We want a massage bed with a robot arm that works on a client's back. The buyers are spa and hotel chains that run the beds themselves and pay for their own repairs, up to eight sessions a day, so their technician should be able to fix most faults on site with hand tools. Plan on 150 a year. Parts and labour have to stay under $14,000 a bed. We cut, weld and machine metal ourselves, and we have the usual outside firms for castings, plastics, rubber, woodwork, upholstery, coating, circuit boards and drive parts.

The client lies face down and may weigh 200 kg. He needs somewhere to rest his forearms below his face, and it has to take 800 N when someone leans on it. The arm should treat both sides of the spine from waist to shoulders, a strip of about 160 by 550 mm, pressing with up to 80 N. It must carry 5 kg on an ISO 9409-1-50-4-M6 flange, because that's what the massage heads and sensors we buy fit. Client and operator each need a way to stop it. After a stop or a power cut the client must be free within 2 seconds, and the arm must not sink onto him.

Rooms are small: at most 2.3 m long and 1.15 m wide, not counting arm and screen. Keep the lying surface below 720 mm so older clients get on without a step. Keep it under 400 kg. Staff move it aside to clean, and then it has to stand firm. It plugs into an ordinary 110 or 220 V socket, with 750 W of power supplies in total. The operator uses a 15.6 inch touch screen with VESA 75 holes, or his voice. Everything gets wiped down with disinfectant and massage oil.

# The design

**What the back asks of the arm**

1. **Load cases.** They are a 200 kg client (2,000 N) lying down, 800 N on the forearm rest, 80 N up into the roller, and 5 kg on the flange. Eight sessions a day mean that massage must stay within the drives' rated torque, not their peak.

2. **A fixed column beside the bed.** A gantry would stand over the client and fill a small room. A rail along the bed adds a seventh drive and a long guide to keep clean. Neither is needed. With the roller 200 mm above the mattress at the far shoulder, the wrist is 658 mm from the arm's shoulder, and the two links give 425 + 368 = 793 mm.

3. **Six axes.** Three place the roller. Three keep it square to the back and in line with the stroke. A simple three-axis slide could not lean it over the shoulders.

4. **Our own arm, from bought gear sets and frameless motors.** A finished arm is quicker to launch, but it carries another maker's margin and sends the operator's repairs back to him. The cost aim decides this. It also decides on only two joint sizes, three of each per bed, so the cases, hubs and shafts of each size are made 450 times a year, and more for the spare cartridges.

**Torque, axis by axis**

5. **Large joints, J1 to J3: 87 N m rated, 150 peak.** Link masses are estimates. J2 needs the high-torque gear set for 5 kg on the flange; J1 and J3 have it too, so that one spare fits all three.
   - J2, far shoulder, roller lifted: 9.81 × (9.5×0.15 + 3×0.50 + 2.8×0.70 + 2×0.75) = 63 N m. Through 100:1 that is 0.63 N m before losses; the motor gives 1.4.
   - J3 in the same pose: about 26 N m.
   - J1, with 80 N sideways at 0.756 m: 60 N m.
   - J1's output bearing takes J2's torque as a tilting moment, at most the 216 N m at which J2's brake slips: about 2 × 216 / 0.065 = 6.6 kN, against 20.9 kN.

6. **Small joints, J4 to J6: 7.8 N m rated, 28 peak.**
   - J4 has the roller 110 mm off its axis: 80 × 0.11 = 8.8 N m, less about 3.9 from the wrist's weight, leaves 4.9.
   - Of the rating that leaves 2.9 N m, or 11 N of steady sideways drag at 254 mm. More is for peaks only.
   - J5 sees mainly rolling drag at the same 254 mm. J6 has the roller on its axis and turns it against scrub.

7. **Cast links.** The upper arm is an A356 tube, 80 mm across with a 4 mm wall. At the 216 N m at which J2's brake slips it sees 216 / 17.3 cm³ = 12 MPa. Sand casting needs only patterns and core boxes; die-casting tools would not pay at this volume.

**Letting the client go**

8. **Brakes that slip.** A pin drops into a star on each rotor when power goes. A pin falling at speed would shear against a fixed star, so a spring clamps the star between linings. In the large joint it slips at 2 × 0.3 × 150 N × 24 mm = 2.16 N m, or 216 N m at the joint.

9. **Lift first, then brake.** After a stop the controller lifts the roller 100 mm in 1 s. The relay drops the 48 V line at 1.5 s. A 600 J buffer covers a power cut: 200 W × 1.5 s = 300 J. Both stop buttons, one on the column and one in the client's hand, lie in series.

**Carrying the client**

10. **A welded steel frame with a fixed top.** The height limit is met without a lift, so there are no lifting drives to buy or repair. The floor plate is 15 mm thick, so it takes M5 threads in its edge for the panels and M10 threads for the column.

11. **Spine.** An 80 × 40 × 5 box section carries the head end beyond the last posts. Client and forearm rest together give 825 N m / 12.3 cm³ = 67 MPa. Two 12 mm plates, welded under the top plate, run on from the spine past both sides of the face opening. A client who sits on the very edge gives the spine 2,000 × 0.688 = 1,376 N m, or 112 MPa, and the plates 2,000 × 194 / 4,246 = 91 MPa, against 235, even if they lay loose on the top plate. The 8 mm top plate alone would see 244. The junction box of the client's stop hangs under one of them.

12. **Forearm rest.** A cranked 90 × 10 strap of S355 holds it. At its bolt hole it sees 800 × 193 / 1,317 = 117 MPa, against 355.

13. **Column post.** A 120 × 120 × 8 box section bends so little at 150 N m that a tool 0.9 m out moves about 0.07 mm.

14. **Seven levelling castors, 250 kg each.** Bed and client weigh 570 kg, an average of 81 kg a castor; the worst share, with a client sitting on the head end, is to be worked out. Each has a foot that screws down and lifts its wheel.

**Skin, power and leads**

15. **Covers.** Flat and rolled 2 mm steel closes the cabinet. The feet and column have more shape, so they are vacuum formed from ABS with 1.2° of draft; injection tools would cost too much at 150 a year. PU leather cloth wipes clean, and the cushion covers unzip.

16. **Supplies.** 48 V 600 W, 24 V 50 W and 12 V 100 W make 750 W. Each sits on its own plate and comes off the tray from above.

17. **Leads.** Two power cores and a data pair run through the hollow joints and unplug at every joint. The camera's lead runs outside in a spiral wrap.

18. **Screen.** It hangs on a bought gas-spring arm. A switch lets the robot run only with the screen swung aside.

**Making**

- Frame and column: laser-cut plate and sawn box section, welded and powder coated. The arm's seat is faced after welding.
- Panels, tray and carriers: laser-cut sheet, bent or rolled where needed.
- Joint housings, upper arm, forearm: sand cast, then milled.
- Joint cases, hubs and shafts: turned and milled; gear seats fine-bored or ground.
- Joint caps (except the wrist's turned one), clamps and roller fork: printed in PA12.
- Boards under the padding: routed plywood. Foam: moulded.
- Bought: gear sets, motors, bearings, encoders, brake solenoids, force sensor, camera, supplies, controller, castors, screen and its arm.

**Assembly and service**

1. Weld and coat the frame and column. Slide in the wired tray.
2. Fit the column-side panels and bolt on the column.
3. Close the side cabinet and ends, then bolt on the feet.
4. Build each joint as a cartridge and slide it into its housing.
5. Join the arm from base to wrist, plugging the cores at each joint. Close the caps.
6. Fit camera, force sensor, roller head and loom.
7. Close the column and mount the screen.
8. Bolt on mattress and forearm rest, then fit the last side panels and lay on the cushions.

In service, three screws open the cap on J1 to J5, and the boards unscrew behind it; J6 has a lid over its cap screws.

**Check against the brief**

- Length 2,090 mm of 2,300 over the mattress and forearm rest: met. Width 990 mm of 1,150, about 1,020 with the loom's bow: met.
- Lying height 649 mm, 652 with the feet screwed down, under 720: met.
- Mass about 370 kg of 400: met by calculation only, so the first bed is to be weighed.
- 200 kg client lying down: met by calculation, with 67 MPa of 235 in the spine. Sitting on the head end: met by calculation, as in 11; dropping onto it is to be tested.
- 800 N on the forearm rest: met by calculation. At its far edge the strap sees 800 × 333 / 1,317 = 202 MPa of 355; a strap of 8 mm would see 316.
- Treated strip: met for reach; at the near side J4 uses 91° of its 100°. At the far shoulder J2 holds 63 of its rated 87 N m on estimated masses, so the arm is to be weighed. Clearance to client and screen is to be tested.
- 80 N pressing straight down: met; steady sideways drag is limited as in 6. The roller's drag on an oiled back is to be measured: above 11 N, J4 needs a stronger gear set.
- 5 kg on the flange: not shown yet. At the far shoulder J2 holds about 85 N m, and at full reach an estimated 128. The plain gear set of its size, rated at 67, would be a quarter over its rating at the shoulder already. The high-torque set, which makers list at 87 N m rated and 140 on average, carries both, and the motor holds the arm at full reach with 128 / 100 = 1.28 of its 1.4 N m; lifting there adds the gear's losses. J4 holds the wrist's 1.7 + 5 × 9.81 × 0.11 = 7.1 of its 7.8 N m with the tool upright, and more when tilted. How far it may tilt, and how long J2 may lift at full reach, are to be worked out. All four margins are under a tenth, so the arm's true weight must confirm them.
- Client free within 2 s: designed for 1 s, to be tested. Missed if a drive itself fails: someone must then push the flange up with an estimated 390 N to slip J4's brake. That brake's coil needs its own feed and hand switch, so that the pin draws back without the drive. Where the feed comes from, how its lead passes J1 to J3 and where the switch sits are to be worked out; the push that remains is to be tested. The switch may work only while it is held, with a hand under the flange, or the freed wrist sinks onto him.
- Arm held after a stop: to be tested. J2's brake slips at 216 N m, against an estimated 128 at full reach with 5 kg, so a worn or greasy lining may lose four tenths of its friction before the arm sinks. With a 100 N spring it would slip at 144, and the lining could lose only one tenth.
- 750 W of supplies, the tool flange's threads, dowel hole and recess, VESA 75: met in size. The recess's H7 isn't in the model yet, nor is the standard's 63 h8 rim: the flange is 78 mm across and needs that step turned on its end. At 110 V the supplies take 750 / 110 = 6.8 A before losses, under the breaker's 10 A.
- Voice control, rolling the bed aside by hand, standing firm on the screwed-down feet, and resistance to oil and disinfectant: to be tested.
- Eight sessions a day: the life of gears, brake linings and twisting cores is still to be calculated, then proved on a test arm.
- Repair on site: met for boards, supplies and covers. Joint motors can't be changed there, as their cases must be warmed to 60 °C to come off the gear. So a spare cartridge of each size goes to each site with its first bed, and the technician swaps it in with hand tools: met for the swap, but a way to zero the new joint must be added.
- Cost: not costed; parts and labour must be summed against the $14,000 before release. Our own arm, the fixed top, sand castings and formed covers serve it; the dearer gear sets of the large joints and the spare cartridges work against it.

The model that follows doesn't have J4's release yet. It must be in it before any bed is released.

design.py (build123d, millimetres) builds the pieces and their assembly, and ends with product, the parts list, where each made piece names the folder of its shop programs. Its other words: bodies: what moves as one, the first standing still; joins: how the copies of a body hold; joints: a tree, each at 0 in the pose drawn; stops: copies that meet at the end of a range; couples: gears, screws, belts and cables; cables: drawn only; order: each copy with the way it comes from, and how far; show: about six seconds of the product at work; carries: the load of its use; yearly: how many are made in a year; spec: the ratings, loads, sizes and flows of such a product; drives: what moves each axis; tools: tool points with their payload; tolerances: datums, sizes and fits that matter, by piece. Part 1 of 6:

FILE: design.py
"""Robotic massage bed: a padded top on a steel cabinet, with a six-axis arm on a column at one side."""

import math
from collections import defaultdict, namedtuple
from dataclasses import dataclass
from functools import cache

from build123d import *


# ---- Bed: x across it toward the column, y toward the head ----
SHEET = 2  # all white panels
CAB_HALF, CAB_FOOT, CAB_HEAD, CAB_R = 275, -495, 525, 55
PANEL_LOW, PANEL_TOP, PANEL_GAP = 38, 498, 1
SEAMS = (-408, -85, 406)  # a post stands behind each seam
SEAM_SCREW, SCREW_HIGH = 26, 489  # from the seam
FLOOR_Z, FLOOR_T = 90, 15  # floor plate
FLOOR_TOP, SCREW_LOW = FLOOR_Z + FLOOR_T, FLOOR_Z + FLOOR_T / 2
FRAME_HALF = CAB_HALF - SHEET
POST_W, POST_D, POST_WALL = 80, 40, 5  # box section of posts and beams
DECK_Z, TOP_T = 507, 8  # underside of the mattress; top plate
TOP_Z = DECK_Z - TOP_T
TONGUE_FOOT, TONGUE_HEAD = (190, -690), (140, 1080)  # half width and end of the top plate's tongues
STAY_T, STAY_EDGE, STAY_FROM = 12, 4, 750  # the plates under the head tongue: thickness, room for their weld, and where they start
STAY_Z = TOP_Z - STAY_T
TOP_WINDOWS = ((-246, 230), (110, 300))  # middle and length
WINDOW_HALF = 190
BEAM_FROM, BEAM_TO = SEAMS[0] - POST_W / 2, 880
DECK_BOLTS = [(s * x, y) for x, y in ((150, -620), (150, 300), (150, 490), (105, 790)) for s in (-1, 1)]
DECK_JOINT = 430  # where the two boards under the mattress meet
NECK_HALF, NECK_L, FOOT_HALF, FOOT_L, FOOT_R = 168, 64, 292, 230, 25  # foot cover, from the cabinet outward
FOOT_TOP, FOOT_HEM, FOOT_SKIRT, FOOT_EDGE, FOOT_SLOPE, HEM_R = 116, 86, 30, 8, (78, 112), 8
SPLICE_HALF, SPLICE_IN, SPLICE_BOLTS = 130, 95, [(x, y) for x in (-95, 95) for y in (-30, -72)]  # the tongue that bolts a foot under the floor plate
FOOT_WALL, FOOT_GAP, FOOT_SCREW_X, WEB_SCREW_Z = 3, 1, 240, 40
WEB_T, WEB_HALF, WEB_LOW = 6, 258, 32
FORM_DRAFT = 1.2  # walls of the plastic covers lean in
CASTOR_X, CASTOR_OUT = 250, 172  # across, and out from the cabinet
WHEEL_D, WHEEL_W, CASTOR_TRAIL, STEM_L, LEVELLER_Y, LEVELLER_R = 66, 30, 33, 14, -22, 22
KINGPIN, LEVELLER_TRAVEL = (8, 11), 12  # radius of the swivel's pin and of its head
CASTOR_SWIVELS, SIDE_SWIVELS = (250, 205, 205, 205), (215, 0, -50)
SERVICE_HALF, SERVICE_LOW, SERVICE_TOP, SERVICE_R = 193, 118, 447, 10
SERVICE_SCREW = (178, 421)
HATCH_HALF, HATCH_LOW, HATCH_TOP = 160, 132, 405  # opening behind the service panel
HOOK_X, HOOK_T, HOOK_DROP = 150, 3, 8  # the service panel hangs on the opening's lower edge
CLINCH_HOLE = 5.4  # self-clinching nut M4
FAN_Z, FAN, FAN_T, FAN_PITCH, FAN_HOLE, GRILLE, GRILLE_T = 298, 120, 25, 105, 114, 125, 10  # 120 mm fan
GRILLE_R, GRILLE_RIM, GRILLE_SLOTS, GRILLE_PITCH, GRILLE_SLOT = 63, 4.5, 7, 7, 4.2
PORT_X, PORT_Z, PORT_W, PORT_H, PORT_R, PORT_T = -60.5, 177, 173, 74, 14, 3
PORT_SCREWS = (149, 51)
GLAND_X, INLET_X, ROCKER_X = (-107, -75), -39, -11
INLET_CUT, ROCKER_CUT = (20, 27.4), (13, 19.4)  # IEC C14 inlet and rocker switch
BREAKER_X, BREAKER_Z, BREAKER_W, BREAKER_NOSE, BREAKER_SCREWS = 80, 192, 72, 45, 104  # four modules of 18
BREAKER_DEEP, RAIL_W, BRACKET_W = 44, 35, 80  # 35 mm rail
TRAY_X, TRAY_W, TRAY_L, TRAY_H, TRAY_T, TRAY_FOOT = -42, 310, 800, 24, 3, 28
TRAY_SCREWS = [(s * (TRAY_W / 2 + 17), y) for s in (-1, 1) for y in (-250, 100)]
UNITS = {  # length across, length along, height and place on the tray
    "Mains filter": (50, 80, 40, -95, -330), "Terminal block": (40, 80, 30, 0, -330), "Safety relay": (24, 100, 90, 45, -200),
    "Contactor": (45, 80, 75, 110, -200), "Arm supply": (124, 225, 41, -80, -120), "Control supply": (82, 99, 30, 85, -60),
    "Computer supply": (97, 129, 30, 85, 100), "Computer": (130, 180, 55, -80, 200), "Arm controller": (120, 180, 45, 85, 285),
    "Earth bar": (24, 110, 12, 115, -328), "Low-voltage block": (40, 64, 30, -30, 55), "Arm buffer": (130, 64, 125, -80, 350), "Control buffer": (80, 60, 100, -108, 52)}
Supply = namedtuple("Supply", "m deep screw across along ends vents vent_x fan")  # its base's threads, their screws and half pitches; terminals, vent holes and fan
SUPPLIES = {"Arm supply": Supply(4, 4, 6, 25, 75, 9, (15, 13), 26.5, 60), "Control supply": Supply(3, 2, 4, 31, 37, 5, (8, 8), -8.5, 0),
            "Computer supply": Supply(3, 2, 4, 38.5, 52.5, 7, (12, 10), -8.5, 0)}
END_PITCH, END_STEP = 9.5, 17  # a supply's screw terminals
CARRIER_T, HEAD_ROOM = 2.5, 10  # the plate under a supply; the tray's holes for its screw heads
UNIT_EAR, UNIT_BASE, STRIP_H = 12, 2, 8
STUD_FLANGE, LUG_T, LUG_L, LOCK_WASHER, EARTH_NUT = 0.8, 1, 14, (7.6, 0.9), (10, 4.6)  # each panel has an earth stud inside
FLOOR_STUD, WING_STUD = (200, -200), (210, 75)  # earth studs of the frame and the column
PORT_STUD, SERVICE_STUD, STUD_ASIDE, STUD_Z = (-12, 158), (-120, 380), 70, 450
VOICE_AT, HAND_STOP_AT, POD, PENDANT_BOX_H = (-95, 690), (105, 875), (60, 90, 22), 14  # under the head end
PENDANT, PENDANT_Y, MUSHROOM_X, MUSHROOM_R, STOP_STROKE = (110, 44, 32), 960, -30, 16, 4  # the client's stop, parked under the face opening

# ---- Upholstery ----
HIDE, DECK_T = 1.5, 18  # leather and plywood
PAD_H, PAD_EDGE, PAD_HEM, PAD_WRAP = 143, 26, 12, 32
STITCH_W, STITCH_DEEP, SKIVE = 4, 0.5, 4  # the furrow of a sewn seam; the thinned edge of a cover
PILLOW_SEAM, BOLSTER_SEAM = 9, 13  # from each end
STAPLE, STAPLE_IN, STAPLE_PITCH, ZIP_W, ZIP_SHORT = (12.8, 10, 0.65, 0.95), 22, 50, 6, 15  # type 80/10: crown, leg and wire
PAD_TOP = DECK_Z + PAD_H
MATTRESS = ((328, -782, 125), (352, -300, 2000), (352, 700, 160), (203, 820, 40), (203, 1134, 85))  # corners of one side, with their radii
FACE_Y, FACE_R, FACE_RIM, FACE_DEEP = 965, 62, 125, 40
SHELF_Y, SHELF_W, SHELF_L, SHELF_R, SHELF_Z, SHELF_H, SHELF_EDGE = 1168, 466, 280, 125, 281, 112, 50
SHELF_SCREWS = [(x, y) for y in (-70, 70) for x in (-32, 32)]
HANGER_Y, HANGER, HANGER_WALL, KNOB_Y = 855, 40, 5, 940
SHELF_ARM_Z, SHELF_ARM_END = 322, 992
STRAP_W, STRAP_T, STRAP_STEP, STRAP_BOLT, WASHER_T = 90, 10, 1004, 975, 1.6
PILLOW_Y, PILLOW_W, PILLOW_L, PILLOW_H, PILLOW_DIP, PILLOW_CROWN = 985, 385, 250, 56, 10, 12
BOLSTER_AT, BOLSTER_L, BOLSTER_W, BOLSTER_H, BOLSTER_LEAN = (30, -345), 570, 190, 136, 24
HOLLOW_X, HOLLOW_R, HOLLOW_DEEP = 120, 68, 36

# ---- Side cabinet and column ----
SIDE_IN, SIDE_OUT, SIDE_FOOT, SIDE_HEAD, SIDE_R, SIDE_LOW, SIDE_TOP = 279, 638, -85, 386, 38, 110, 488
SIDE_FAN_X, SIDE_SCREWS = 460, (142, 467)
OUTER_POST_IN = 75  # from the side cabinet's ends
WING_IN, WING_TONGUE = 150, (-30, 330)  # where the wing plate laps the floor plate
WING_BOLTS = [(x, y) for x in (175, 245) for y in (0, 150, 300)]
SIDE_CASTORS = ((346, 8), (346, 275), (560, 175))  # a wheel sweeps 66 round its stem, and the inner two stand 71 from the cabinet
LED_X, LED_FROM, LED_L, LED_W = -255, -330, 700, 12
LED_WAY, BUSH_HOLE = (LED_X + 10, LED_FROM - 16), 20  # where the strip's leads pass the floor plate; the holes that take a cable bush
CASTOR_PAD = 60
COL_IN, COL_OUT, COL_NOSE, COL_Y, COL_HALF, COL_R = 419, 590, 382, 185, 149, 20
COL_STEP, COL_TOP, COL_EDGE, COL_WALL = (812, 838), 896, 8, 2.5
COL_GAP, COL_SPARE, FRONT_SPARE = 0.5, 0.15, 0.4  # at the shroud's foot and seam; what its formed outside may stand proud, and under its nose
MAST, MAST_WALL, MAST_X = 120, 8, 498
MOUNT_Z, MOUNT_T, MOUNT_STOCK, MOUNT_HALF = 836, 14, 15, 74  # the plate that carries the arm is faced after welding, and its seat left bare
RIB_T, RIB_Z, SHROUD_SCREW = 10, (498, 645, 735), 10
RIB_HALF, RIB_PLAY, RIB_CORNER = 80, 2, 13  # a rib's hole is so much wider than the post, whose section is sold to 1 % and with corners from R13
TONGUE_X, TONGUE_W, TONGUE_GAP = 540, 30, 0.2  # a tongue of each rib carries the head-side shroud
TAB_T, SUPPORT_PAD_W, SUPPORT_PAD_END, SUPPORT_PAD_R, WINDOW_PLAY = 4, 28, 8.5, 6, 1  # the steel pad under the screen's support stands through a window in the shroud
SWITCH_Z, SWITCH_THREAD, SWITCH_MAGNET = 815, (5, 0.5, 20), (8, 4)  # a switch in that pad feels a magnet in the support's hub when the screen is swung aside
GUIDE_AT, GUIDE_W, GUIDE_LAP, ANCHOR_X, ANCHOR_Z = (568, 90), 30, 12, 530, 158  # the camera lead's guide on the middle rib, and its clip on the post
USB_D, USB_BEND, RESERVE_R, RESERVE_TURNS, RESERVE_L = 4, 12.5, 13, 24, 104  # the camera's lead, and its coiled part at rest
CLIP_T, CLIP_W, CLIP_SCREW = 1.2, 8, 8  # a P-clip for that lead: its band, and how far its screw stands from the lead
LOOM_D, LOOM_Z, LOOM_HOLE, GROMMET_WALL = 14, 678, 30, 2
WRAP_T, WRAP_PITCH, WRAP_GAP = 1, 17, 2  # the loom's spiral wrap
LOOM_BOW, SCREEN_BOW = ((658, 114, 715), (604, 46, 820)), (658, 205, 744)  # the slack of the loom and of the screen's leads
AERIAL_X, AERIAL_Z, SMA = (494, 510), 548, (6.35, 0.706)  # SMA bulkhead thread 1/4-36
STOP_X, STOP_Z, BACKING, BACKING_WALL, STOP_LEAD_Y = 503, 780, 50, 5, 292  # a box section behind the stop button leads a blow into the post
SCREEN_AT, SCREEN_W, SCREEN_H, SCREEN_T, SCREEN_TILT, SCREEN_YAW, VESA = (316, 417, 1102), 358, 224, 10, 22, -1, 75  # VESA 75
SUPPORT_OUT, SUPPORT_PLATE, SUPPORT_ELBOW, SCREEN_ASIDE = 34, 6, (600, 415, 935), -90
BOOM_PIVOTS, BOOM_CHEEK = (0.1, 0.85), (12, 1.5)  # as shares of the boom's length; the cover's cheeks round the lower pivot
SUPPORT_RING, GUSSET_T, GUSSET_Y = (13, 17, 3), 3, 11  # the thrust ring in each of the support's swivels; the ribs of its foot

# ---- Arm ----
BASE_X, BASE_Y, SHOULDER_Z = 482, 205, 974
UPPER_ARM, FOREARM, FOREARM_OFFSET = 425, 368, 68
UPPER_ANGLE, FOREARM_ANGLE = 51.3, 145.6  # from +x toward +z
UPPER_R, FOREARM_R, TUBE_WALL = 40, 35, 4
UPPER_COLLAR, UPPER_FLARE, WRIST_COLLAR, WRIST_FLARE = 12, 24, 8, 14
ELBOW = (((57, 14), (-57, 14), 57), ((58, 19), (-55, 38), 56), ((62, 24), (-42, 68), 54), ((72, 28), (-12, 93), 50),
         ((88, 31), (34, 104), 44), ((106, 32), (84, 105), 39), ((126, 32), (126, 104), 36))  # inner point, outer point and half width of each section
BASE_R, BASE_T, BASE_CIRCLE, BASE_BORE = 75, 12, 66, 30  # four M8 on a 132 circle
BASE_DOWEL, BASE_DOWEL_ANGLES = (8, 16), (115, 290)  # two dowels on that circle, uneven so that the base fits one way
SOCKET_PLATE, SOCKET_CIRCLE, BASE_THREAD, BASE_PLUG = (41, 3), 36, (16, 1.5, 11), 55  # radius and thickness of the plate for the base's M12 socket; its thread and its plug
RIM_SLANT, SEAM_GAP, PLAY, LEAD_IN, COLLAR_OVER = 9, 1, 0.02, 0.4, 2
GRIP, SLIP, SEAM_PLAY, PILOT = 0.005, 0.01, 0.05, 0.005  # on the radius: a light press (k5 on a shaft, about K6 in a bore), a sliding bearing ring, a link's spigot, the hollow shaft's pilot
SEAT_BAND, REAR_BAND = "JS6", "JS7"  # about the sizes as drawn: the cases' fine-bored seats, and the rear plate's register
SPLINE_GAP, BOSS_GAP = 0.5, 0.2  # between the two cases that share the circular spline's rim, and the two spigots that share the flexspline's bore
SEAT_STEP = 0.1  # the hollow shaft's steps either side of its bearing seat
DOWEL_FIT, KEY_DOWEL, KEY_PROUD, KEY_SLOT = 0.02, (3, 8), 2.5, 2  # a dowel's hole is this much under or over size; the radial dowel that clocks a spigot, and how far its slot runs on
SKIRT_L, SKIRT_ANGLES, SKIRT_KEY, PLATE_DOWEL = 10, (0, 120, 240), 180, 180  # the motor's skirt on the gear case, its screws and its dowel; the cartridge's dowel
SHIM, SEAL_GRIP, BAND_STRETCH = 0.2, 0.2, 0.021  # picked to pinch the output bearing; a lip seal's squeeze; what a seam band is moulded under size
LEAD_D, LEAD_PITCH, LEAD_SLEEVE = 2, 3.5, (3, 10.5)
CAP_WALL, CAP_DISH, CAP_SEAT, CAP_ANGLES = 2.5, 0.8, 6, (0, 120, 240)
WRIST_CAP_H, WRIST_LID = 125, 6
LID_SPIGOT = 6
LID_RING, LID_GROOVE = (62, 1.5), (1.2, 2)  # O-ring, and depth and width of its room
UPPER_CLAMPS, FOREARM_CLAMPS, UPPER_LOOM, FOREARM_LOOM = (147, 295), (134, 280), 32, 45  # along the link; the loom's turn toward +y
CLAMP_W, CLAMP_T, CLAMP_LUG, CLAMP_GAP, LOOM_OFF = 10, 5, 14, 1, 34
BOARD_R, BOARD_HOLE, BOARD_T, POST_CIRCLE, POST_ANGLES = 31, 11, 1.6, 27, (60, 180, 300)  # drive boards of all joints
LOW_POST, HIGH_POST = 8, 10
BRAKE_ANGLE, BRAKE_SOCKET, LEADS_ANGLE, READER_ANGLE, HEADER_ANGLE = 120, 92, 240, 330, 277
SHAFT_SOCKET, BRANCH_SOCKET, REAR_ANGLES = 20, 20, (30, 150, 280)  # the rear plate's screws are uneven, so that it fits one way
HEADER_R, LEADS_R, SOCKET_R, COIL_LEADS_R = 23, 27, (22, 27.5), 27
RING_BORE, RING_R = 11, 16  # the track of every encoder ring, in both sizes of joint
READER_R = (RING_BORE + RING_R) / 2  # both read heads stand over the track's middle
READER_SIZE, HEADER_SIZE = (4.5, 8, 3), (4, 11, HIGH_POST)
SOCKET_SIZE, UNDER_SOCKET, MOTOR_SOCKET, COIL_SOCKET = (6, 11, 5), (6, 11, 4), (6, 12, 6), (5, 5, 4)
BUS_PLUG, CAN_PLUG, PLUG_PITCH, PLUG_L = 3.4, 2.8, 3.5, (6, 4)  # each core of the bus has its own plug, which passes the 6.6 bore of a wrist's liner beside the other two cores
CORE_D, CAN_D, CORE_PITCH, BUS_BEND, TRUNK_D = 2.2, 1.8, 2.05, 7, 9  # a 1.5 mm2 core in ETFE, the twisted CAN pair, their spacing and their bends; the cable from the controller to the base
HEAT_ANGLES, HEAT_R, HEAT_T, HEAT_PAD = POST_ANGLES[1:], 17, 1.5, 0.5  # the plate and pad that lead the bridge's heat into two standoffs
SHAFT_PINS, BRANCH_PINS, BUS_PIN, LEAD_PIN = (20, 2.6), (SOCKET_R[1], 3.7), 1.8, 1.6  # holes for the bus and the motor leads
SOLENOID_D, SOLENOID_H, NOSE_L, BRAKE_STROKE, STAR_POINTS = 13, 14, 12.5, 3, 6
STAR_T, LINING_T, CLUTCH_T, CLIP_ROOM, CLUTCH_PLAY, SPRING_PRESS = 2, 0.5, 1, 1.3, 0.1, 0.2  # the brake star's slip clutch
RING_T, SLOW_RING_T, SET_SCREW_Z = 3, 4.5, 2.5  # encoder rings of rotor and output
SET_SCREW_L, DOG_D, DOG_L, DOG_ANGLE = 5, 1.5, 0.7, 90  # the set screw's dog point stands in a hole of the hollow shaft

# ---- Tool ----
FLANGE_L, FLANGE_R, FLANGE_FLOOR, PLUG_Z, PLUG_ANGLE = 41, 39, 13, 18, 180
ISO_CIRCLE, ISO_RECESS, ISO_DEEP, ISO_DOWEL = 25, 31.5, 6, 6  # ISO 9409-1-50-4-M6
TOOL_FUSE, TOOL_SOCKET_L, TOOL_LOOP = (12, 3, 8), 9, (18, 20, -8)  # the fuse behind the tool socket, and the corners of the cores' slack loop
SENSOR_R, SENSOR_L, SENSOR_CIRCLE, SENSOR_PILOT = 40, 34, 20, 10
SENSOR_COLLAR, SENSOR_SCREWS, SENSOR_SCREW_R = 7, 6, 35
COUPLER_R, COUPLER_L, COUPLER_BORE, COUPLER_FLOOR, LOCK_Z, LOCK_ANGLE = 35.5, 47, 26, 10, 24, 41
COUPLER_GROOVE = (0.5, 5, 7)  # its depth and two sides
LOCK_L, LOCK_POINT, LOCK_HEAD, LOCK_SEAT, LOCK_SEAT_R, LOCK_DRAW = 14, 2.25, (11, 4.5), (10, 6, 7), 25.2, 0.5  # screw, cone point and head; the seat's size and its cone, and where it lies
HEAD_SPIGOT, HEAD_COLLAR, HEAD_NECK_R, HEAD_BALL_Z, HEAD_BALL_R = 31, 11, 18.5, 60, 39.5
FORK_HALF, FORK_GAP, FORK_ROOF, AXLE_Z = 35, 27, 45, 73
ROLLER_R, ROLLER_END_R, ROLLER_HALF, CORE_R, STUD_R, STUD_ROWS, STUDS = 28.5, 21, 24, 16, 2.2, 9, 20
ROLLER_BEARING = (8, 16, 5)
CAMERA_Z, CAMERA_X, CAMERA_L, CAMERA_H, CAMERA_T = 31, 72, 100, 26, 23
CAMERA_PLATE, CAMERA_SCREWS, CAMERA_HOLES = (60, 56, 3), (21, 22), 45
CAMERA_PLUG, CAMERA_PLUG_IN, CAMERA_PAD = (20, 14, 8), 6, 8
PLUG_END = CAMERA_L / 2 - CAMERA_PLUG_IN + CAMERA_PLUG[0]

PITCH = {2: 0.4, 2.5: 0.45, 3: 0.5, 4: 0.7, 5: 0.8, 6: 1, 8: 1.25, 10: 1.5, 12: 1.75}
CLEAR = {2.5: 2.9, 3: 3.4, 4: 4.5, 5: 5.5, 6: 6.6, 8: 9, 10: 11}
HEAD = {2.5: 4.5, 3: 5.5, 4: 7, 5: 8.5, 6: 10, 8: 13, 10: 16}  # ISO 4762
KEY = {2.5: 2, 3: 2.5, 4: 3, 5: 4, 6: 5, 8: 6, 10: 8}
BUTTON = {3: (5.7, 1.65, 2), 4: (7.6, 2.2, 2.5), 5: (9.5, 2.75, 3), 8: (14, 4.4, 5)}  # ISO 7380: head, height, key
FLANGED = {3: (6.9, 0.7), 4: (9.4, 0.8)}  # ISO 7380-2: the flange under a button head
SINK_BELOW = 0.2  # a countersunk head lies this far under a round face

Bolts = namedtuple("Bolts", "count r m length")  # a ring of screws: how many, radius, thread, length
Wave = namedtuple("Wave", "outer inner t high")  # a wave spring washer at its working height
Clip = namedtuple("Clip", "t groove slot lug back hole gap")  # DIN 471
Snap = namedtuple("Snap", "t groove slot wall")  # a light retaining ring without lugs


@dataclass(frozen=True)
class JointSize:
    """One size of joint. Its z runs from the front face to the cap, its x along the branch."""
    name: str; r: float; out: float; branch: float; back: float; rim: float; ring: float; band: float; cap_edge: float
    wall: float; neck: float; socket: float; case_r: float; motor_r: float; plate: float; front_ring: float; web: float
    seam: Bolts; front: Bolts; case: Bolts; flange: Bolts; cup: Bolts; spline: Bolts; cam: Bolts; cap: Bolts; keeper: Bolts
    output_bearing: tuple; front_bearing: tuple; rear_bearing: tuple; shaft_bearing: tuple; seal: tuple
    hub_collar: float; hang: float; spline_r: float; spline_w: float; cup_r: float; boss_r: float; boss_bore: float; boss_t: float; shaft_flange: float
    bore: float; liner: float; plug_r: float; plug_bore: float; rotor_bore: float; rotor_r: float; stator_r: float; gap_r: float; stack: float; winding: float
    spline_grip: float; skirt_r: float; dowel: tuple; dowel_r: float
    star_seat: float; clutch_r: float; wave: Wave; clip: Clip; snap: Snap; pin_circle: float; pin: float; nose: int; leads_r: float

    axis = property(lambda j: j.out - SEAM_GAP)  # where the branch's axis crosses
    top = property(lambda j: j.axis + j.back)
    collar = property(lambda j: j.ring + COLLAR_OVER)  # length of a socket's turned neck
    seam_z = property(lambda j: j.band / 2 + 0.2)
    bearing_from = property(lambda j: j.plate + 1.5)
    bearing_to = property(lambda j: j.bearing_from + j.output_bearing[2])
    hub_to = property(lambda j: j.bearing_to + j.hub_collar)
    boss_mid = property(lambda j: j.hub_to + j.boss_t / 2)
    clamp_to = property(lambda j: j.hub_to + j.boss_t + j.shaft_flange)
    spline_from = property(lambda j: j.hub_to + j.hang)
    spline_to = property(lambda j: j.spline_from + j.spline_w)
    skirt_from = property(lambda j: j.spline_from - SKIRT_L)
    spline_mid = property(lambda j: j.spline_from + j.spline_w / 2)
    nose_from = property(lambda j: j.spline_from + 1)  # the rotor shaft's nose, in the wave generator's plug
    motor_from = property(lambda j: j.spline_to + j.spline.m + 0.5)  # over the circular spline's screws
    front_to = property(lambda j: j.motor_from + j.front_bearing[2])
    floor = property(lambda j: j.front_to + 1.5)  # inside face of the motor case
    stack_from = property(lambda j: j.floor + 1 + j.winding)
    stack_to = property(lambda j: j.stack_from + j.stack)
    star_from = property(lambda j: j.stack_to + j.winding + 1)
    clutch_from = property(lambda j: j.star_from - LINING_T - CLUTCH_T)
    wave_from = property(lambda j: j.clutch_from - j.wave.high)
    clip_from = property(lambda j: j.star_from + STAR_T + LINING_T + CLUTCH_T)
    rear_from = property(lambda j: j.clip_from + j.clip.t + CLIP_ROOM)
    rear_to = property(lambda j: j.rear_from + j.rear_bearing[2] + 2)
    rear_seat = property(lambda j: j.rear_to - j.rear_bearing[2])  # the rear bearing's shoulder, 3.3 beyond the circlip's groove
    ring_from = property(lambda j: j.rear_to + 1)  # seat of the rotor's encoder ring
    rotor_to = property(lambda j: j.ring_from + RING_T / 2)
    steady_from = property(lambda j: j.ring_from - j.shaft_bearing[2])  # the hollow shaft's bearing lies in the rotor shaft's tail
    rear_r = property(lambda j: j.stator_r + 0.4)
    control_z = property(lambda j: j.rear_to + LOW_POST)
    power_z = property(lambda j: j.control_z + BOARD_T + HIGH_POST)
    ring_z = property(lambda j: j.control_z + BOARD_T + 4)
    shaft_to = property(lambda j: j.ring_z + SLOW_RING_T + 0.5)

    def rim_z(self, x):
        return self.axis + self.rim + x * math.tan(math.radians(RIM_SLANT))


LARGE = JointSize("Large", r=58, out=72, branch=72, back=77, rim=52, ring=12, band=9.6, cap_edge=10,
    wall=5, neck=55.5, socket=50, case_r=48, motor_r=47, plate=7, front_ring=16, web=6,
    seam=Bolts(8, 58.5, 4, 12), front=Bolts(8, 52.5, 4, 12), case=Bolts(8, 44, 4, 12), flange=Bolts(8, 20, 5, 25), cup=Bolts(8, 15, 6, 20),
    spline=Bolts(12, 37.5, 4, 20), cam=Bolts(4, 19.2, 3, 16), cap=Bolts(3, 52.5, 3, 12), keeper=Bolts(3, 36, 4, 8),
    output_bearing=(50, 80, 13), front_bearing=(50, 65, 7), rear_bearing=(35, 47, 7), shaft_bearing=(17, 26, 5), seal=(60, 68, 4),
    hub_collar=4, hang=21.8, spline_r=42.5, spline_w=10, cup_r=31.5, boss_r=20, boss_bore=10, boss_t=5, shaft_flange=3,  # strain wave cup set, size 25
    bore=7.5, liner=0.5, plug_r=22.6, plug_bore=16, rotor_bore=12, rotor_r=25.5, stator_r=42.5, gap_r=31.5, stack=13, winding=5.5,  # frameless motor 85 x 13
    spline_grip=0.015, skirt_r=44.2, dowel=(3, 12), dowel_r=21.5,  # the spline's rim is 85 h6
    star_seat=21, clutch_r=27, wave=Wave(51.6, 43.5, 0.7, 2.4), clip=Clip(1.75, 39.5, 1.85, 6.5, 4.5, 2.5, 5.8), snap=Snap(1, 48.7, 1.1, 3), pin_circle=33, pin=4, nose=8, leads_r=38)
SMALL = JointSize("Small", r=40, out=59, branch=51, back=65, rim=36, ring=9, band=7.4, cap_edge=7,
    wall=4, neck=38, socket=35, case_r=33, motor_r=32.9, plate=5.5, front_ring=13, web=5,
    seam=Bolts(6, 40.5, 3, 8), front=Bolts(6, 36.3, 2.5, 8), case=Bolts(6, 30.3, 2.5, 8), flange=Bolts(6, 11.7, 3, 20), cup=Bolts(6, 8.5, 4, 12),
    spline=Bolts(6, 22, 3, 12), cam=Bolts(4, 10, 2.5, 10), cap=Bolts(3, 36.3, 2.5, 12), keeper=Bolts(3, 21.2, 3, 5),
    output_bearing=(30, 55, 10), front_bearing=(30, 37, 4), rear_bearing=(25, 37, 7), shaft_bearing=(9, 17, 5), seal=(38, 45, 4),
    hub_collar=3, hang=18.5, spline_r=25, spline_w=6, cup_r=17.6, boss_r=11.5, boss_bore=5.5, boss_t=3, shaft_flange=2,  # strain wave cup set, size 14
    bore=3.6, liner=0.3, plug_r=12.5, plug_bore=7.5, rotor_bore=6, rotor_r=16.5, stator_r=30, gap_r=21.5, stack=10, winding=4.5,  # frameless motor 60 x 10
    spline_grip=0.01, skirt_r=29.5, dowel=(2.5, 10), dowel_r=12.8,  # the spline's rim is 50 h6
    star_seat=14, clutch_r=19, wave=Wave(34.6, 29, 0.3, 1.7), clip=Clip(1.5, 26.6, 1.6, 4.7, 3.2, 2, 4.2), snap=Snap(0.8, 29.1, 0.9, 2.2), pin_circle=23.5, pin=3, nose=6, leads_r=27)


# ======================================== Tools of the drawing ========================================
UP, DOWN = (0, 0, 1), (0, 0, -1)
ON_FLOOR = (Align.CENTER, Align.CENTER, Align.MIN)
# A hole: its mouth, its way in, its size, its depth. tap: threaded; sink: countersink's diameter; bore: counterbore's diameter and depth.
Bore = namedtuple("Bore", "at along d depth through tap sink bore ream pitch", defaults=(True, False, 0, None, False, None))


def polar(r, angle, z=0):
    return r * math.cos(math.radians(angle)), r * math.sin(math.radians(angle)), z


def angles(count, turned=0):
    """Even steps round a circle, turned by that share of a step."""
    return [360 * (k + turned) / count for k in range(count)]


def frame(origin, z, x=None):
    return Plane(origin=origin, z_dir=z, x_dir=x).location


def tapped(at, along, m, depth, through=False, pitch=None):
    return Bore(tuple(at), tuple(along), m, depth, through, True, pitch=pitch or PITCH[m])


def clearance(at, along, m, depth, sunk=False, head=0):
    return Bore(tuple(at), tuple(along), CLEAR[m], depth, sink=2.24 * m + 2 * SINK_BELOW if sunk else 0, bore=(math.ceil(2 * HEAD[m] + 1) / 2, head) if head else None)


def dowel_hole(at, along, d, depth, tight, through=False):
    return Bore(tuple(at), tuple(along), round(d + (-DOWEL_FIT if tight else DOWEL_FIT), 2), depth, through, ream=True)


def pilot(hole):
    """Diameter and full-diameter depth of the drill that opens a hole."""
    if hole.tap:
        return round(hole.d - hole.pitch + 0.001, 2 if hole.d < 4 else 1), hole.depth + (0 if hole.through else 2 * hole.pitch)
    if hole.ream:
        return round(hole.d - 0.2, 1), hole.depth + (0 if hole.through else 1)
    return hole.d, hole.depth


def half_section(points):
    with BuildSketch(Plane.XZ) as section:
        Polygon(*points, align=None)
    return section.sketch


def outline(corners, plane=Plane.XY):
    """A closed outline through corners (x, y) or (x, y, radius)."""
    turn = sum(a[0] * b[1] - a[1] * b[0] for a, b in zip(corners, [*corners[1:], corners[0]]))
    corners = list(corners if turn > 0 else corners[::-1])
    with BuildSketch(plane) as sketch:
        Polygon(*[c[:2] for c in corners], align=None)
        for x, y, *radius in corners:
            if radius and radius[0]:
                fillet(sketch.vertices().sort_by_distance((x, y, 0))[0], radius[0])
    return sketch.sketch


def both_sides(corners):
    return [*corners, *[(-c[0], *c[1:]) for c in reversed(corners)]]


def inset(corners, by):
    """The corners of an outline that runs counter-clockwise, moved inward."""
    moved = []
    for before, corner, after in zip([corners[-1], *corners], corners, [*corners[1:], corners[0]]):
        a, b = (Vector(*corner[:2]) - Vector(*before[:2])).normalized(), (Vector(*after[:2]) - Vector(*corner[:2])).normalized()
        point = Vector(*corner[:2]) + Vector(-a.Y - b.Y, a.X + b.X) * (by / (1 + a.dot(b)))
        moved.append((point.X, point.Y, *[r and r - by * math.copysign(1, a.cross(b).Z) for r in corner[2:]]))
    return moved


def eased(points, size=LEAD_IN):
    """A turned profile, counter-clockwise, with a lead-in chamfer on each square outer corner."""
    out = []
    for before, corner, after in zip([points[-1], *points], points, [*points[1:], points[0]]):
        a, b = Vector(*corner) - Vector(*before), Vector(*after) - Vector(*corner)
        if corner[0] and a.normalized().cross(b.normalized()).Z > 0.99 and min(a.length, b.length) > 3 * size:
            out += [tuple(Vector(*corner) + step.normalized() * size)[:2] for step in (-a, b)]
        else:
            out.append(corner)
    return out


def drills(holes):
    """What the drills, taps and countersinks take away."""
    cuts = []
    for hole in holes:
        d, depth = pilot(hole)
        wall = [(hole.d / 2, -1)]
        if hole.sink:
            wall = [(hole.sink / 2, -1), (hole.sink / 2, 0), (hole.d / 2, (hole.sink - hole.d) / 2)]
        if hole.bore:
            wall = [(hole.bore[0] / 2, -1), (hole.bore[0] / 2, hole.bore[1]), (hole.d / 2, hole.bore[1])]
        if hole.through:
            wall += [(hole.d / 2, depth + 0.6), (0, depth + 0.6)]
        else:
            wall += [(hole.d / 2, hole.depth), (d / 2, hole.depth)][:2 * (hole.tap or hole.ream)] + [(d / 2, depth), (0, depth + 0.3 * d)]
        profile = Face(Wire.make_polygon([(r, 0, z) for r, z in [(0, -1), *wall]]))
        cuts.append(Solid.revolve(profile, 360, Axis.Z).moved(frame(hole.at, hole.along)))
    return cuts


def make_turned(profile, holes=(), cuts=()):
    with BuildPart() as piece:
        revolve(half_section(profile), Axis.Z)
        if holes or cuts:
            add([*drills(holes), *cuts], mode=Mode.SUBTRACT)
    return piece.part


def make_plate(shape, thickness, holes=()):
    with BuildPart() as piece:
        extrude(shape, thickness, dir=UP)
        if holes:
            add(drills(holes), mode=Mode.SUBTRACT)
    return piece.part


def sleeve(inner, outer, low, high):
    return [(inner, low), (outer, low), (outer, high), (inner, high)]


def make_block(long, wide, high):
    with BuildPart() as block:
        Box(long, wide, high, align=ON_FLOOR)
    return block.part


# ======================================== Joint cartridge ========================================
# A key is a radial dowel in a spigot, and the open slot in the socket that it slides into. place: the socket's frame, z into it and x toward the dowel.
Key = namedtuple("Key", "place r z")


def seam_key(j, place=Location()):
    return Key(place, j.socket, j.seam_z)


def skirt_key(j):
    return Key(Pos(0, 0, j.skirt_from) * Rot(0, 0, SKIRT_KEY), j.skirt_r, SKIRT_L / 2)


def key_hole(key, wall=0):
    """wall: of a tube that the hole goes through."""
    spot = Plane(key.place * frame((key.r, 0, key.z), (-1, 0, 0)))
    return dowel_hole(spot.origin, spot.z_dir, KEY_DOWEL[0], wall or KEY_DOWEL[1] - KEY_PROUD + 0.5, True, wall > 0)


def key_slot(key):
    return make_block(20, KEY_DOWEL[0] + 2 * DOWEL_FIT, key.z + KEY_SLOT + 1).moved(key.place * Pos(key.r + 6, 0, -1))


def seam_holes(j, place, part):
    """The radial holes of a seam, in the socket's frame (z into it): in the neck, a solid spigot or a tube's end."""
    holes = [] if part == "neck" else [key_hole(seam_key(j, place), 2.5 * j.seam.m * (part == "tube"))]
    for angle in angles(j.seam.count, 0.5):
        spot = Plane(place * frame(polar(j.neck if part == "neck" else j.socket, angle, j.seam_z), polar(-1, angle)))
        at, along = spot.origin, spot.z_dir
        holes.append({"neck": clearance(at, along, j.seam.m, j.neck - j.socket, sunk=True), "spigot": tapped(at, along, j.seam.m, 2 * j.seam.m + 0.5),
                      "tube": tapped(at, along, j.seam.m, 2.5 * j.seam.m, True)}[part])
    return holes


def branch_socket(j):
    return frame((j.branch, 0, j.axis), (-1, 0, 0), UP)


OUTPUT_SOCKET = frame((0, 0, -SEAM_GAP), DOWN, (1, 0, 0))


def circle_of(bolts, z, turned=0):
    return [polar(bolts.r, angle, z) for angle in angles(bolts.count, turned)]


def thread_for(bolts, grip):
    """Depth of thread under a screw that first passes through grip."""
    return round(bolts.length - grip + 2 * PITCH[bolts.m], 1)


def front_grip(j):
    return j.plate - j.front.m - 0.2


def plate_dowels(j, z):
    """The front plate's two dowels: for the housing and for the gear case."""
    return polar(j.front.r, PLATE_DOWEL, z), polar(j.case.r, 180 / j.case.count, z)


def dowel_out(j):
    """How far a dowel stands out of the front plate or the hub."""
    return j.dowel[1] - j.plate


def skirt_screws(j, r):
    return [(polar(r, angle, j.skirt_from + SKIRT_L / 2), polar(-1, angle)) for angle in SKIRT_ANGLES]


def seam_ring(j):
    return eased(sleeve(j.neck + 2 * PLAY, j.seam.r, j.band + 0.4, j.collar)), []


def seam_band(j):
    """It covers the seam's screws."""
    top, bore = j.band + 0.4, round(j.neck * (1 - BAND_STRETCH), 1)
    return [(bore, 0), (j.seam.r - 1.2, 0), (j.seam.r - 0.4, 0.8), (j.seam.r - 0.1, top / 2), (j.seam.r - 0.4, top), (bore, top)], []


def front_plate(j):
    seal, spigot = j.seal[1] / 2, j.output_bearing[1] / 2 - PLAY
    profile = [(seal, 0), (j.r, 0), (j.r, j.plate), (spigot, j.plate), (spigot, j.bearing_from - SHIM), (seal, j.bearing_from - SHIM), (seal, j.plate), (seal - 2.5, j.plate),
               (seal - 2.5, j.seal[2]), (seal, j.seal[2])]
    return eased(profile), [*(clearance(at, UP, j.front.m, j.plate, head=j.plate - front_grip(j)) for at in circle_of(j.front, 0, 0.5) + circle_of(j.case, 0)),
                            *(dowel_hole(at, UP, j.dowel[0], j.plate, True, True) for at in plate_dowels(j, 0))]


# The circular spline is pressed half into the gear case and half into the motor case, and so centres the motor: wave generator and flexspline run within 0.025 of its axis.
# For service the motor case is warmed to 60 C, which frees it
def gear_seats(j, stock=0):
    """The gear case's fine-bored seats, each a radius and its floor: for the output bearing and the circular spline. stock: what the lathe leaves in them."""
    return (j.output_bearing[1] / 2 - GRIP - stock, j.bearing_to), (j.spline_r - j.spline_grip - stock, j.spline_from)


def gear_case(j, stock=0):
    ((seat, _), (register, _)), relief, room, guide, end = gear_seats(j, stock), j.seal[1] / 2, j.cup_r + 1.4, j.skirt_r - SEAM_PLAY, j.spline_mid - SPLINE_GAP / 2
    profile = [(seat, j.plate), (j.case_r - SEAM_PLAY, j.plate), (j.case_r - SEAM_PLAY, j.skirt_from), (guide, j.skirt_from), (guide, end), (register, end),
               (register, j.spline_from), (room, j.spline_from), (room, j.hub_to + 1), (relief, j.hub_to + 1), (relief, j.bearing_to), (seat, j.bearing_to)]
    return eased(profile), [*(tapped(at, UP, j.case.m, thread_for(j.case, front_grip(j))) for at in circle_of(j.case, j.plate)),
                            dowel_hole(plate_dowels(j, j.plate)[1], UP, j.dowel[0], dowel_out(j) + 0.5, False),
                            *(tapped(at, DOWN, j.spline.m, thread_for(j.spline, j.spline_w)) for at in circle_of(j.spline, j.spline_from, 0.5)),
                            *(tapped(at, way, 3, 6.5) for at, way in skirt_screws(j, j.skirt_r)), key_hole(skirt_key(j))]


def hub_from(j):
    return j.bearing_from + 2.3


def hub_seats(j, stock=0):
    """The hub's ground seats, each a radius and two ends: for the output bearing, and the spigot that centres the flexspline. stock: what the lathe leaves on them."""
    return (j.output_bearing[0] / 2 + GRIP + stock, hub_from(j), j.bearing_to), (j.boss_bore + GRIP + stock, j.hub_to, j.boss_mid - BOSS_GAP / 2)


def output_hub(j, stock=0):
    ((seat, start, _), (spigot, _, end)), collar, bore = hub_seats(j, stock), j.seal[0] / 2, j.bore + 0.25
    profile = [(bore, start), (seat, start), (seat, j.bearing_to), (collar, j.bearing_to), (collar, j.hub_to), (spigot, j.hub_to), (spigot, end), (bore, end)]
    return eased(profile, 0.3), [*(tapped(at, UP, b.m, j.hub_to - start, True) for b, turned in ((j.cup, 0), (j.flange, 0.5)) for at in circle_of(b, start, turned)),
                                 dowel_hole((j.dowel_r, 0, start), UP, j.dowel[0], j.plate + 0.5, True)]


def output_flange(j):
    end, boss, pilot_r, well = -SEAM_GAP - j.ring, j.seal[0] / 2, j.output_bearing[0] / 2 - PLAY, j.flange.r + HEAD[j.flange.m] / 2 + 2
    profile = [(well, end), (j.socket - SEAM_PLAY, end), (j.socket - SEAM_PLAY, -SEAM_GAP), (boss, -SEAM_GAP), (boss, j.bearing_from), (pilot_r, j.bearing_from),
               (pilot_r, j.bearing_from + 2), (j.bore + 2, j.bearing_from + 2), (j.bore + 2, -j.web), (well, -j.web)]
    return eased(profile), [*(clearance(at, DOWN, j.flange.m, j.web + j.bearing_from + 2) for at in circle_of(j.flange, j.bearing_from + 2, 0.5)),
                            dowel_hole((j.dowel_r, 0, j.bearing_from + 2), DOWN, j.dowel[0], dowel_out(j) + 0.5, False), *seam_holes(j, OUTPUT_SOCKET, "spigot")]


def tube_r(j):
    return j.shaft_bearing[0] / 2 - SEAT_STEP


def shaft_seats(j, stock=0):
    """The hollow shaft's ground seats: its pilot in the flexspline, and where its bearing's inner ring slides. stock: what the lathe leaves on them."""
    return (j.boss_bore - PILOT + stock, j.boss_mid + BOSS_GAP / 2, j.hub_to + j.boss_t), (j.shaft_bearing[0] / 2 - SLIP + stock, j.steady_from - 2, j.ring_from + 2)


def hollow_shaft(j, stock=0):
    """Beyond its flange it is nowhere thicker than its shank, which the heads of the flexspline's screws clear by 1.4 in the large joint and 0.4 in the small one."""
    ((spigot, start, under), (seat, seat_from, seat_to)), tube, shank = shaft_seats(j, stock), tube_r(j), j.shaft_bearing[0] / 2 + SEAT_STEP
    profile = [(j.bore, start), (spigot, start), (spigot, under), (j.boss_r, under), (j.boss_r, j.clamp_to), (shank, j.clamp_to), (shank, seat_from - 1.5), (seat, seat_from),
               (seat, seat_to - 1.5), (tube, seat_to), (tube, j.shaft_to), (j.bore, j.shaft_to)]
    return eased(profile, 0.3), [*(clearance(at, UP, j.cup.m, j.shaft_flange) for at in circle_of(j.cup, under)),
                                 Bore(polar(tube, DOG_ANGLE, j.ring_z + SET_SCREW_Z), polar(-1, DOG_ANGLE), DOG_D + 0.05, tube - j.bore)]


def groove(floor, low, high):
    return make_turned(sleeve(floor, floor + 10, low, high))


def rear_screws(j, r):
    return [(polar(r, angle, (j.rear_from + j.rear_to) / 2), polar(-1, angle)) for angle in REAR_ANGLES]


def motor_seats(j, stock=0):
    """The motor case's fine-bored seats, each a radius and its floor: for the circular spline and the front bearing. stock: what the lathe leaves in them."""
    return (j.spline_r - j.spline_grip - stock, j.motor_from), (j.front_bearing[1] / 2 - GRIP - stock, j.front_to)


def motor_case(j, stock=0):
    """The motor comes off the gear case as a unit, by the three screws in its skirt. The front bearing goes in from that side, and three flanged screws keep it against its shoulder."""
    ((register, _), (seat, _)), room, stator, ledge = motor_seats(j, stock), j.stator_r - 1.2, j.stator_r + 0.03, j.spline_mid + SPLINE_GAP / 2
    lip = j.front_bearing[1] / 2 - 1
    profile = [(j.skirt_r, j.skirt_from), (j.motor_r, j.skirt_from), (j.motor_r, j.rear_to), (j.rear_r, j.rear_to), (j.rear_r, j.rear_from), (stator, j.rear_from), (stator, j.stack_from),
               (room, j.stack_from), (room, j.floor), (lip, j.floor), (lip, j.front_to), (seat, j.front_to), (seat, j.motor_from), (register, j.motor_from), (register, ledge), (j.skirt_r, ledge)]
    return eased(profile, 0.3), [*(clearance(at, way, 3, j.motor_r - r, sunk=True) for r, spots in ((j.skirt_r, skirt_screws), (j.rear_r, rear_screws)) for at, way in spots(j, j.motor_r)),
                                 *(tapped(at, UP, j.keeper.m, j.floor - j.motor_from, True) for at in circle_of(j.keeper, j.motor_from))]


def rotor_seats(j, stock=0):
    """Radii of the rotor shaft's ground seats: its nose in the wave generator, the front and rear bearing, and the bore for the hollow shaft's bearing. stock: what the lathe leaves on them."""
    return j.plug_bore + GRIP + stock, j.front_bearing[0] / 2 + GRIP + stock, j.rear_bearing[0] / 2 + GRIP + stock, j.shaft_bearing[1] / 2 - GRIP - stock


def rotor_shaft(j, stock=0):
    """The encoder ring lies in a recess of the large shaft's tail, and on a spigot of the small one's."""
    (nose, front, rear, steady), face, shoulder = rotor_seats(j, stock), j.plug_r - 0.4, j.front_bearing[0] / 2 + 1  # the face bears on the wave generator's plug alone
    collar, rotor = j.rotor_r + 0.7, j.rotor_r - PLAY
    tail = ([(rear, j.rotor_to), (RING_R + PLAY, j.rotor_to), (RING_R + PLAY, j.ring_from), (steady, j.ring_from)] if rear > RING_R else
            [(rear, j.ring_from), (RING_BORE - PLAY, j.ring_from), (RING_BORE - PLAY, j.rotor_to), (steady, j.rotor_to)])
    profile = [(j.rotor_bore, j.nose_from), (nose, j.nose_from), (nose, j.spline_to), (face, j.spline_to), (face, j.spline_to + 1), (front, j.spline_to + 1), (front, j.front_to),
               (shoulder, j.front_to), (shoulder, j.floor + 1), (collar, j.floor + 1), (collar, j.stack_from), (rotor, j.stack_from), (rotor, j.wave_from), (j.star_seat - PLAY, j.wave_from),
               (j.star_seat - PLAY, j.rear_seat), (rear, j.rear_seat), *tail, (steady, j.steady_from), (j.rotor_bore, j.steady_from)]
    return eased(profile, 0.3), [tapped(at, UP, j.cam.m, thread_for(j.cam, j.spline_w)) for at in circle_of(j.cam, j.spline_to)]


def star_flat(j):
    return j.star_seat - 1.2


def flats_from(j):
    return j.clutch_from - 0.5


def rotor_grooves(j):
    """For the clutch's circlip, and for the ring in front of the front bearing: the radius of each floor, and its two sides."""
    return (j.clip.groove / 2, j.clip_from + j.clip.t - j.clip.slot, j.clip_from + j.clip.t), (j.snap.groove / 2, j.motor_from - j.snap.slot, j.motor_from)

def make_rotor_shaft(j):
    with BuildPart() as shaft:
        add(make_turned(*rotor_shaft(j), [groove(*sizes) for sizes in rotor_grooves(j)]))
        with Locations(*[(0, side * (star_flat(j) + 5), flats_from(j)) for side in (-1, 1)]):  # two flats drive the clutch plates
            Box(4 * j.star_seat, 10, j.rear_seat - flats_from(j) + 0.5, align=ON_FLOOR, mode=Mode.SUBTRACT)
    return shaft.part


def rear_plate(j):
    """The rear bearing floats in its bore. The front one, with both rings shut in on both sides, takes the gear's thrust either way."""
    profile, thick = sleeve(j.rear_bearing[1] / 2 + SLIP, j.rear_r - PLAY, j.rear_from, j.rear_to), j.rear_to - j.rear_from
    return eased(profile, 0.3), [*(tapped(polar(POST_CIRCLE, angle, j.rear_to), DOWN, 3, thick, True) for angle in POST_ANGLES),
                                 tapped(polar(j.pin_circle, BRAKE_ANGLE, j.rear_to), DOWN, j.nose, thick, True), *(tapped(at, way, 3, 6.5) for at, way in rear_screws(j, j.rear_r))]


def make_rear_plate(j):
    """The motor's leads lie in a notch of its rim, so that their plug stays on."""
    deep, wide = LEAD_SLEEVE
    with BuildPart() as plate:
        add(make_turned(*rear_plate(j)))
        with BuildSketch(Plane.XY.offset(j.rear_from)):
            with Locations(Rot(0, 0, LEADS_ANGLE) * Pos(j.leads_r - deep / 2, 0)):
                RectangleRounded(20, wide, deep / 2, align=(Align.MIN, Align.CENTER))
        extrude(amount=j.rear_to - j.rear_from, mode=Mode.SUBTRACT)
    return plate.part


def seat_tolerances(j):
    """The bands of the seats that centre the gear, each by a point on its skin."""
    (bearing, spline), rear_z = gear_seats(j), j.rear_from + 2
    seats = {"gear case": [(bearing[0], bearing[1] - 2, SEAT_BAND), (spline[0], spline[1] + 2, SEAT_BAND)],
             "motor case": [*((r, floor - 2, SEAT_BAND) for r, floor in motor_seats(j)), (j.rear_r, rear_z, REAR_BAND)],
             "rear plate": [(j.rear_r - PLAY, rear_z, REAR_BAND.lower())]}
    return {f"{j.name} {piece}": {"features": [{"at": [0, round(r, 3), round(z, 3)], "size": band} for r, z, band in spots]} for piece, spots in seats.items()}


# The brake star is not fast to the rotor: a wave spring clamps it between two lined plates. With a friction of 0.3 it slips at 2.16 N m (150 N on radius 24) in the large joint
# and at 0.25 N m (25 N on radius 16.5) in the small one. That holds the arm with its payload and stays under the reducers' momentary peaks of at least 284 and 54 N m,
# so a pin that falls at speed takes 65 N while the clutch takes the energy. The arm lifts the roller off the client before the pins fall (see the rails).
# Should a drive itself fail, about 390 N upward on the tool flange slips J4's clutch
def brake_star(j):
    with BuildSketch() as star:
        Circle(j.clutch_r)
        with PolarLocations(0, STAR_POINTS, start_angle=BRAKE_ANGLE + 30):
            RectangleRounded(j.pin_circle + j.pin / 2 - 0.3, 1.6 * j.pin, 1, align=(Align.MIN, Align.CENTER))
        Circle(j.star_seat + CLUTCH_PLAY, mode=Mode.SUBTRACT)
    return star.sketch


def clutch_plate(j):
    with BuildSketch() as plate:
        Circle(j.clutch_r)
        with BuildSketch(mode=Mode.SUBTRACT):
            Circle(j.star_seat + CLUTCH_PLAY)
            Rectangle(4 * j.star_seat, 2 * (star_flat(j) + CLUTCH_PLAY), mode=Mode.INTERSECT)
    return plate.sketch


def heat_shape():
    """Under the power board's bridge, from one standoff to the next; it gives way to the motor's socket and the header."""
    first, last = HEAT_ANGLES[0] - 11, HEAT_ANGLES[1] + 11
    with BuildSketch() as shape:
        Circle(BOARD_R)
        Circle(HEAT_R, mode=Mode.SUBTRACT)
        Polygon((0, 0), *(polar(2 * BOARD_R, angle)[:2] for angle in (first, LEADS_ANGLE, last)), align=None, mode=Mode.INTERSECT)
        for angle, r, (long, wide, _), more in ((LEADS_ANGLE, LEADS_R, MOTOR_SOCKET, 10), (HEADER_ANGLE, HEADER_R, HEADER_SIZE, 0)):
            with Locations(Rot(0, 0, angle) * Pos(r + more / 2, 0)):
                RectangleRounded(long + more + 1.5, wide + 1.5, 1, mode=Mode.SUBTRACT)
        with Locations(*[polar(POST_CIRCLE, angle) for angle in HEAT_ANGLES]):
            Circle(CLEAR[3] / 2, mode=Mode.SUBTRACT)
    return shape.sketch


def board_shape(notched):
    """Both drive boards; the control board gives way to the solenoid, the motor leads and the branch socket."""
    with BuildSketch() as board:
        Circle(BOARD_R)
        if notched:
            for angle, inner, wide in ((BRAKE_ANGLE, 16, 15), (LEADS_ANGLE, 24.5, 13), (BRANCH_SOCKET, 23, 13)):
                with Locations(Rot(0, 0, angle) * Pos(inner, 0)):
                    RectangleRounded(20, wide, 1.5, align=(Align.MIN, Align.CENTER), mode=Mode.SUBTRACT)
        else:
            with Locations(*[Rot(0, 0, angle) * Pos(r, side * y) for angle, (r, y) in ((SHAFT_SOCKET, SHAFT_PINS), (BRANCH_SOCKET, BRANCH_PINS)) for side in (-1, 1)]):
                Circle(BUS_PIN / 2, mode=Mode.SUBTRACT)
            with Locations(*[Rot(0, 0, LEADS_ANGLE) * Pos(LEADS_R, k * LEAD_PITCH) for k in (-1, 0, 1)]):
                Circle(LEAD_PIN / 2, mode=Mode.SUBTRACT)
        Circle(BOARD_HOLE, mode=Mode.SUBTRACT)
        with Locations(*[polar(POST_CIRCLE, angle) for angle in POST_ANGLES]):
            Circle(1.6, mode=Mode.SUBTRACT)
    return board.sketch


# ======================================== Castings and caps of the arm ========================================
def rim_plane(j):
    return Plane(origin=(0, 0, j.rim_z(0)), x_dir=(math.cos(math.radians(RIM_SLANT)), 0, math.sin(math.radians(RIM_SLANT))), z_dir=(-math.sin(math.radians(RIM_SLANT)), 0, math.cos(math.radians(RIM_SLANT))))


def cap_spots(j, above=0):
    return [(x, y, j.rim_z(x) + above) for x, y, _ in (polar(j.cap.r, angle) for angle in CAP_ANGLES)]


def housing_room(j, front_r, front=0, past=0):
    """The inside of a housing: the barrel with its three cap bosses, and the branch up to the socket's floor."""
    inner, ledge, boss = j.r - j.wall, j.branch - j.ring - 4, j.cap.r - j.motor_r - 0.7
    with BuildPart() as room:
        revolve(half_section([(0, front), (front_r, front), (front_r, j.plate + j.front_ring + 6 * (front_r - j.case_r) / (inner - j.case_r)), (inner, j.plate + j.front_ring + 6), (inner, j.top + past), (0, j.top + past)]), Axis.Z)
        for (x, y, z), angle in zip(cap_spots(j), CAP_ANGLES):
            with BuildSketch(Plane.XY.offset(j.axis + 5)):
                with Locations(Pos(x, y) * Rot(0, 0, angle) * Pos(6, 0)):
                    SlotCenterToCenter(12, 2 * boss)
            extrude(amount=z - j.axis - 2, mode=Mode.SUBTRACT)
        add(make_turned([(0, 0), (inner - 1, 0), (inner - 1, ledge - 3), (j.socket - 4, ledge), (j.socket - 4, j.branch + past), (0, j.branch + past)]).moved(frame((0, 0, j.axis), (1, 0, 0), (0, 1, 0))))
    return room.part


def housing_holes(j):
    return [*(tapped(at, UP, j.front.m, thread_for(j.front, front_grip(j))) for at in circle_of(j.front, j.plate, 0.5)),
            dowel_hole(plate_dowels(j, j.plate)[0], UP, j.dowel[0], dowel_out(j) + 0.5, False),
            *(tapped(at, DOWN, j.cap.m, thread_for(j.cap, CAP_SEAT) + 4 * (at[0] > 0), at[0] > 0) for at in cap_spots(j)), *seam_holes(j, branch_socket(j), "neck")]


def socket_bore(j):
    return [(0, -1), (j.socket + LEAD_IN, -1), (j.socket + LEAD_IN, 0), (j.socket, LEAD_IN), (j.socket, j.ring), (0, j.ring)]


@cache
def make_housing(j):
    with BuildPart() as housing:
        with Locations((0, 0, j.plate)):
            Cylinder(j.r, j.top, align=ON_FLOOR)
        add(make_turned([(0, 0), (j.neck, 0), (j.neck, j.collar), (j.r - 1, j.collar), (j.r - 1, j.branch), (0, j.branch)]).moved(branch_socket(j) * Rot(0, 0, 180)))
        split(bisect_by=rim_plane(j), keep=Keep.BOTTOM)
        add(housing_room(j, j.case_r), mode=Mode.SUBTRACT)
        add(make_turned([(0, j.plate), (j.case_r + LEAD_IN, j.plate), (j.case_r - 1, j.plate + LEAD_IN + 1), (0, j.plate + LEAD_IN + 1)]), mode=Mode.SUBTRACT)
        add(make_turned(socket_bore(j)).moved(branch_socket(j)), mode=Mode.SUBTRACT)
        add([*drills(housing_holes(j)), key_slot(seam_key(j, branch_socket(j)))], mode=Mode.SUBTRACT)
    return housing.part


def cap_holes(j, top):
    return [clearance((x, y, top), DOWN, j.cap.m, top - z + CAP_SEAT, head=top - z) for x, y, z in cap_spots(j, CAP_SEAT)]


def make_cap(j):
    with BuildPart() as cap:
        with Locations((0, 0, j.axis)):
            Cylinder(j.r, j.back, align=ON_FLOOR)
        fillet(cap.edges().group_by(Axis.Z)[-1], j.cap_edge)
        with BuildPart(mode=Mode.SUBTRACT) as room:
            with Locations((0, 0, j.axis)):
                Cylinder(j.r - CAP_WALL, j.back - CAP_WALL - CAP_DISH, align=ON_FLOOR)
            fillet(room.edges().group_by(Axis.Z)[-1], j.cap_edge - CAP_WALL)
            with Locations(*[(x, y, j.axis) for x, y, _ in cap_spots(j)]):
                Cylinder(HEAD[j.cap.m] / 2 + 1.9, j.back, align=ON_FLOOR, mode=Mode.SUBTRACT)
        with Locations((0, 0, j.top - CAP_DISH)):
            Cone(j.r - j.cap_edge - 3.5, j.r - j.cap_edge - 1, 2 * CAP_DISH, align=ON_FLOOR, mode=Mode.SUBTRACT)
        split(bisect_by=rim_plane(j), keep=Keep.TOP)
        add(drills(cap_holes(j, j.top)), mode=Mode.SUBTRACT)
    return cap.part


WRIST_CAP_BORE = SMALL.cap.r - 3.8


def wrist_cap():
    """Its foot is bored wider, round the motor case's end."""
    foot, relief, step_z = SMALL.rim_z(-SMALL.r) - 1, SMALL.motor_r + 0.4, SMALL.rear_to + 1
    profile = [(relief, foot), (SMALL.r, foot), (SMALL.r, WRIST_CAP_H), (WRIST_CAP_BORE, WRIST_CAP_H), (WRIST_CAP_BORE, step_z + 1), (relief, step_z)]
    return eased(profile), cap_holes(SMALL, WRIST_CAP_H)


def make_wrist_cap():
    with BuildPart() as cap:
        add(make_turned(*wrist_cap()))
        split(bisect_by=rim_plane(SMALL), keep=Keep.TOP)
    return cap.part


def wrist_lid():
    top, spigot = WRIST_CAP_H + WRIST_LID, WRIST_CAP_BORE - 0.1
    return eased([(0, WRIST_CAP_H - LID_SPIGOT), (spigot, WRIST_CAP_H - LID_SPIGOT), (spigot, WRIST_CAP_H), (SMALL.r - 0.5, WRIST_CAP_H), (SMALL.r - 0.5, top - 2), (SMALL.r - 2.5, top), (0, top)])


LID_RING_Z = WRIST_CAP_H - LID_SPIGOT / 2


def lid_groove():
    """Radius of its floor, and its two sides."""
    return WRIST_CAP_BORE - LID_GROOVE[0], LID_RING_Z - LID_GROOVE[1] / 2, LID_RING_Z + LID_GROOVE[1] / 2


def make_wrist_lid():
    floor, low, high = lid_groove()
    with BuildPart() as lid:
        revolve(half_section(wrist_lid()), Axis.Z)
        revolve(half_section(sleeve(floor, SMALL.r, low, high)), Axis.Z, mode=Mode.SUBTRACT)
    return lid.part


UPPER_TUBE = UPPER_ARM - 2 * LARGE.branch  # between the two sockets
UPPER_SOCKETS = frame((0, 0, 0), DOWN, (1, 0, 0)), frame((0, 0, UPPER_TUBE), UP, (1, 0, 0))


def make_flared_tube(ends):
    """A tube along z. Each end: its points from the axis outward and along to the flare, then the point where the tube runs straight."""
    (start, start_tube), (end, end_tube) = ends
    with BuildPart() as tube:
        with BuildSketch(Plane.XZ):
            with BuildLine():
                Polyline(*start)
                TangentArc(start_tube, start[-1], tangent=(0, -1))
                Line(start_tube, end_tube)
                TangentArc(end_tube, end[-1], tangent=(0, 1))
                Polyline(*end[::-1], start[0])
            make_face()
        revolve(axis=Axis.Z)
    return tube.part
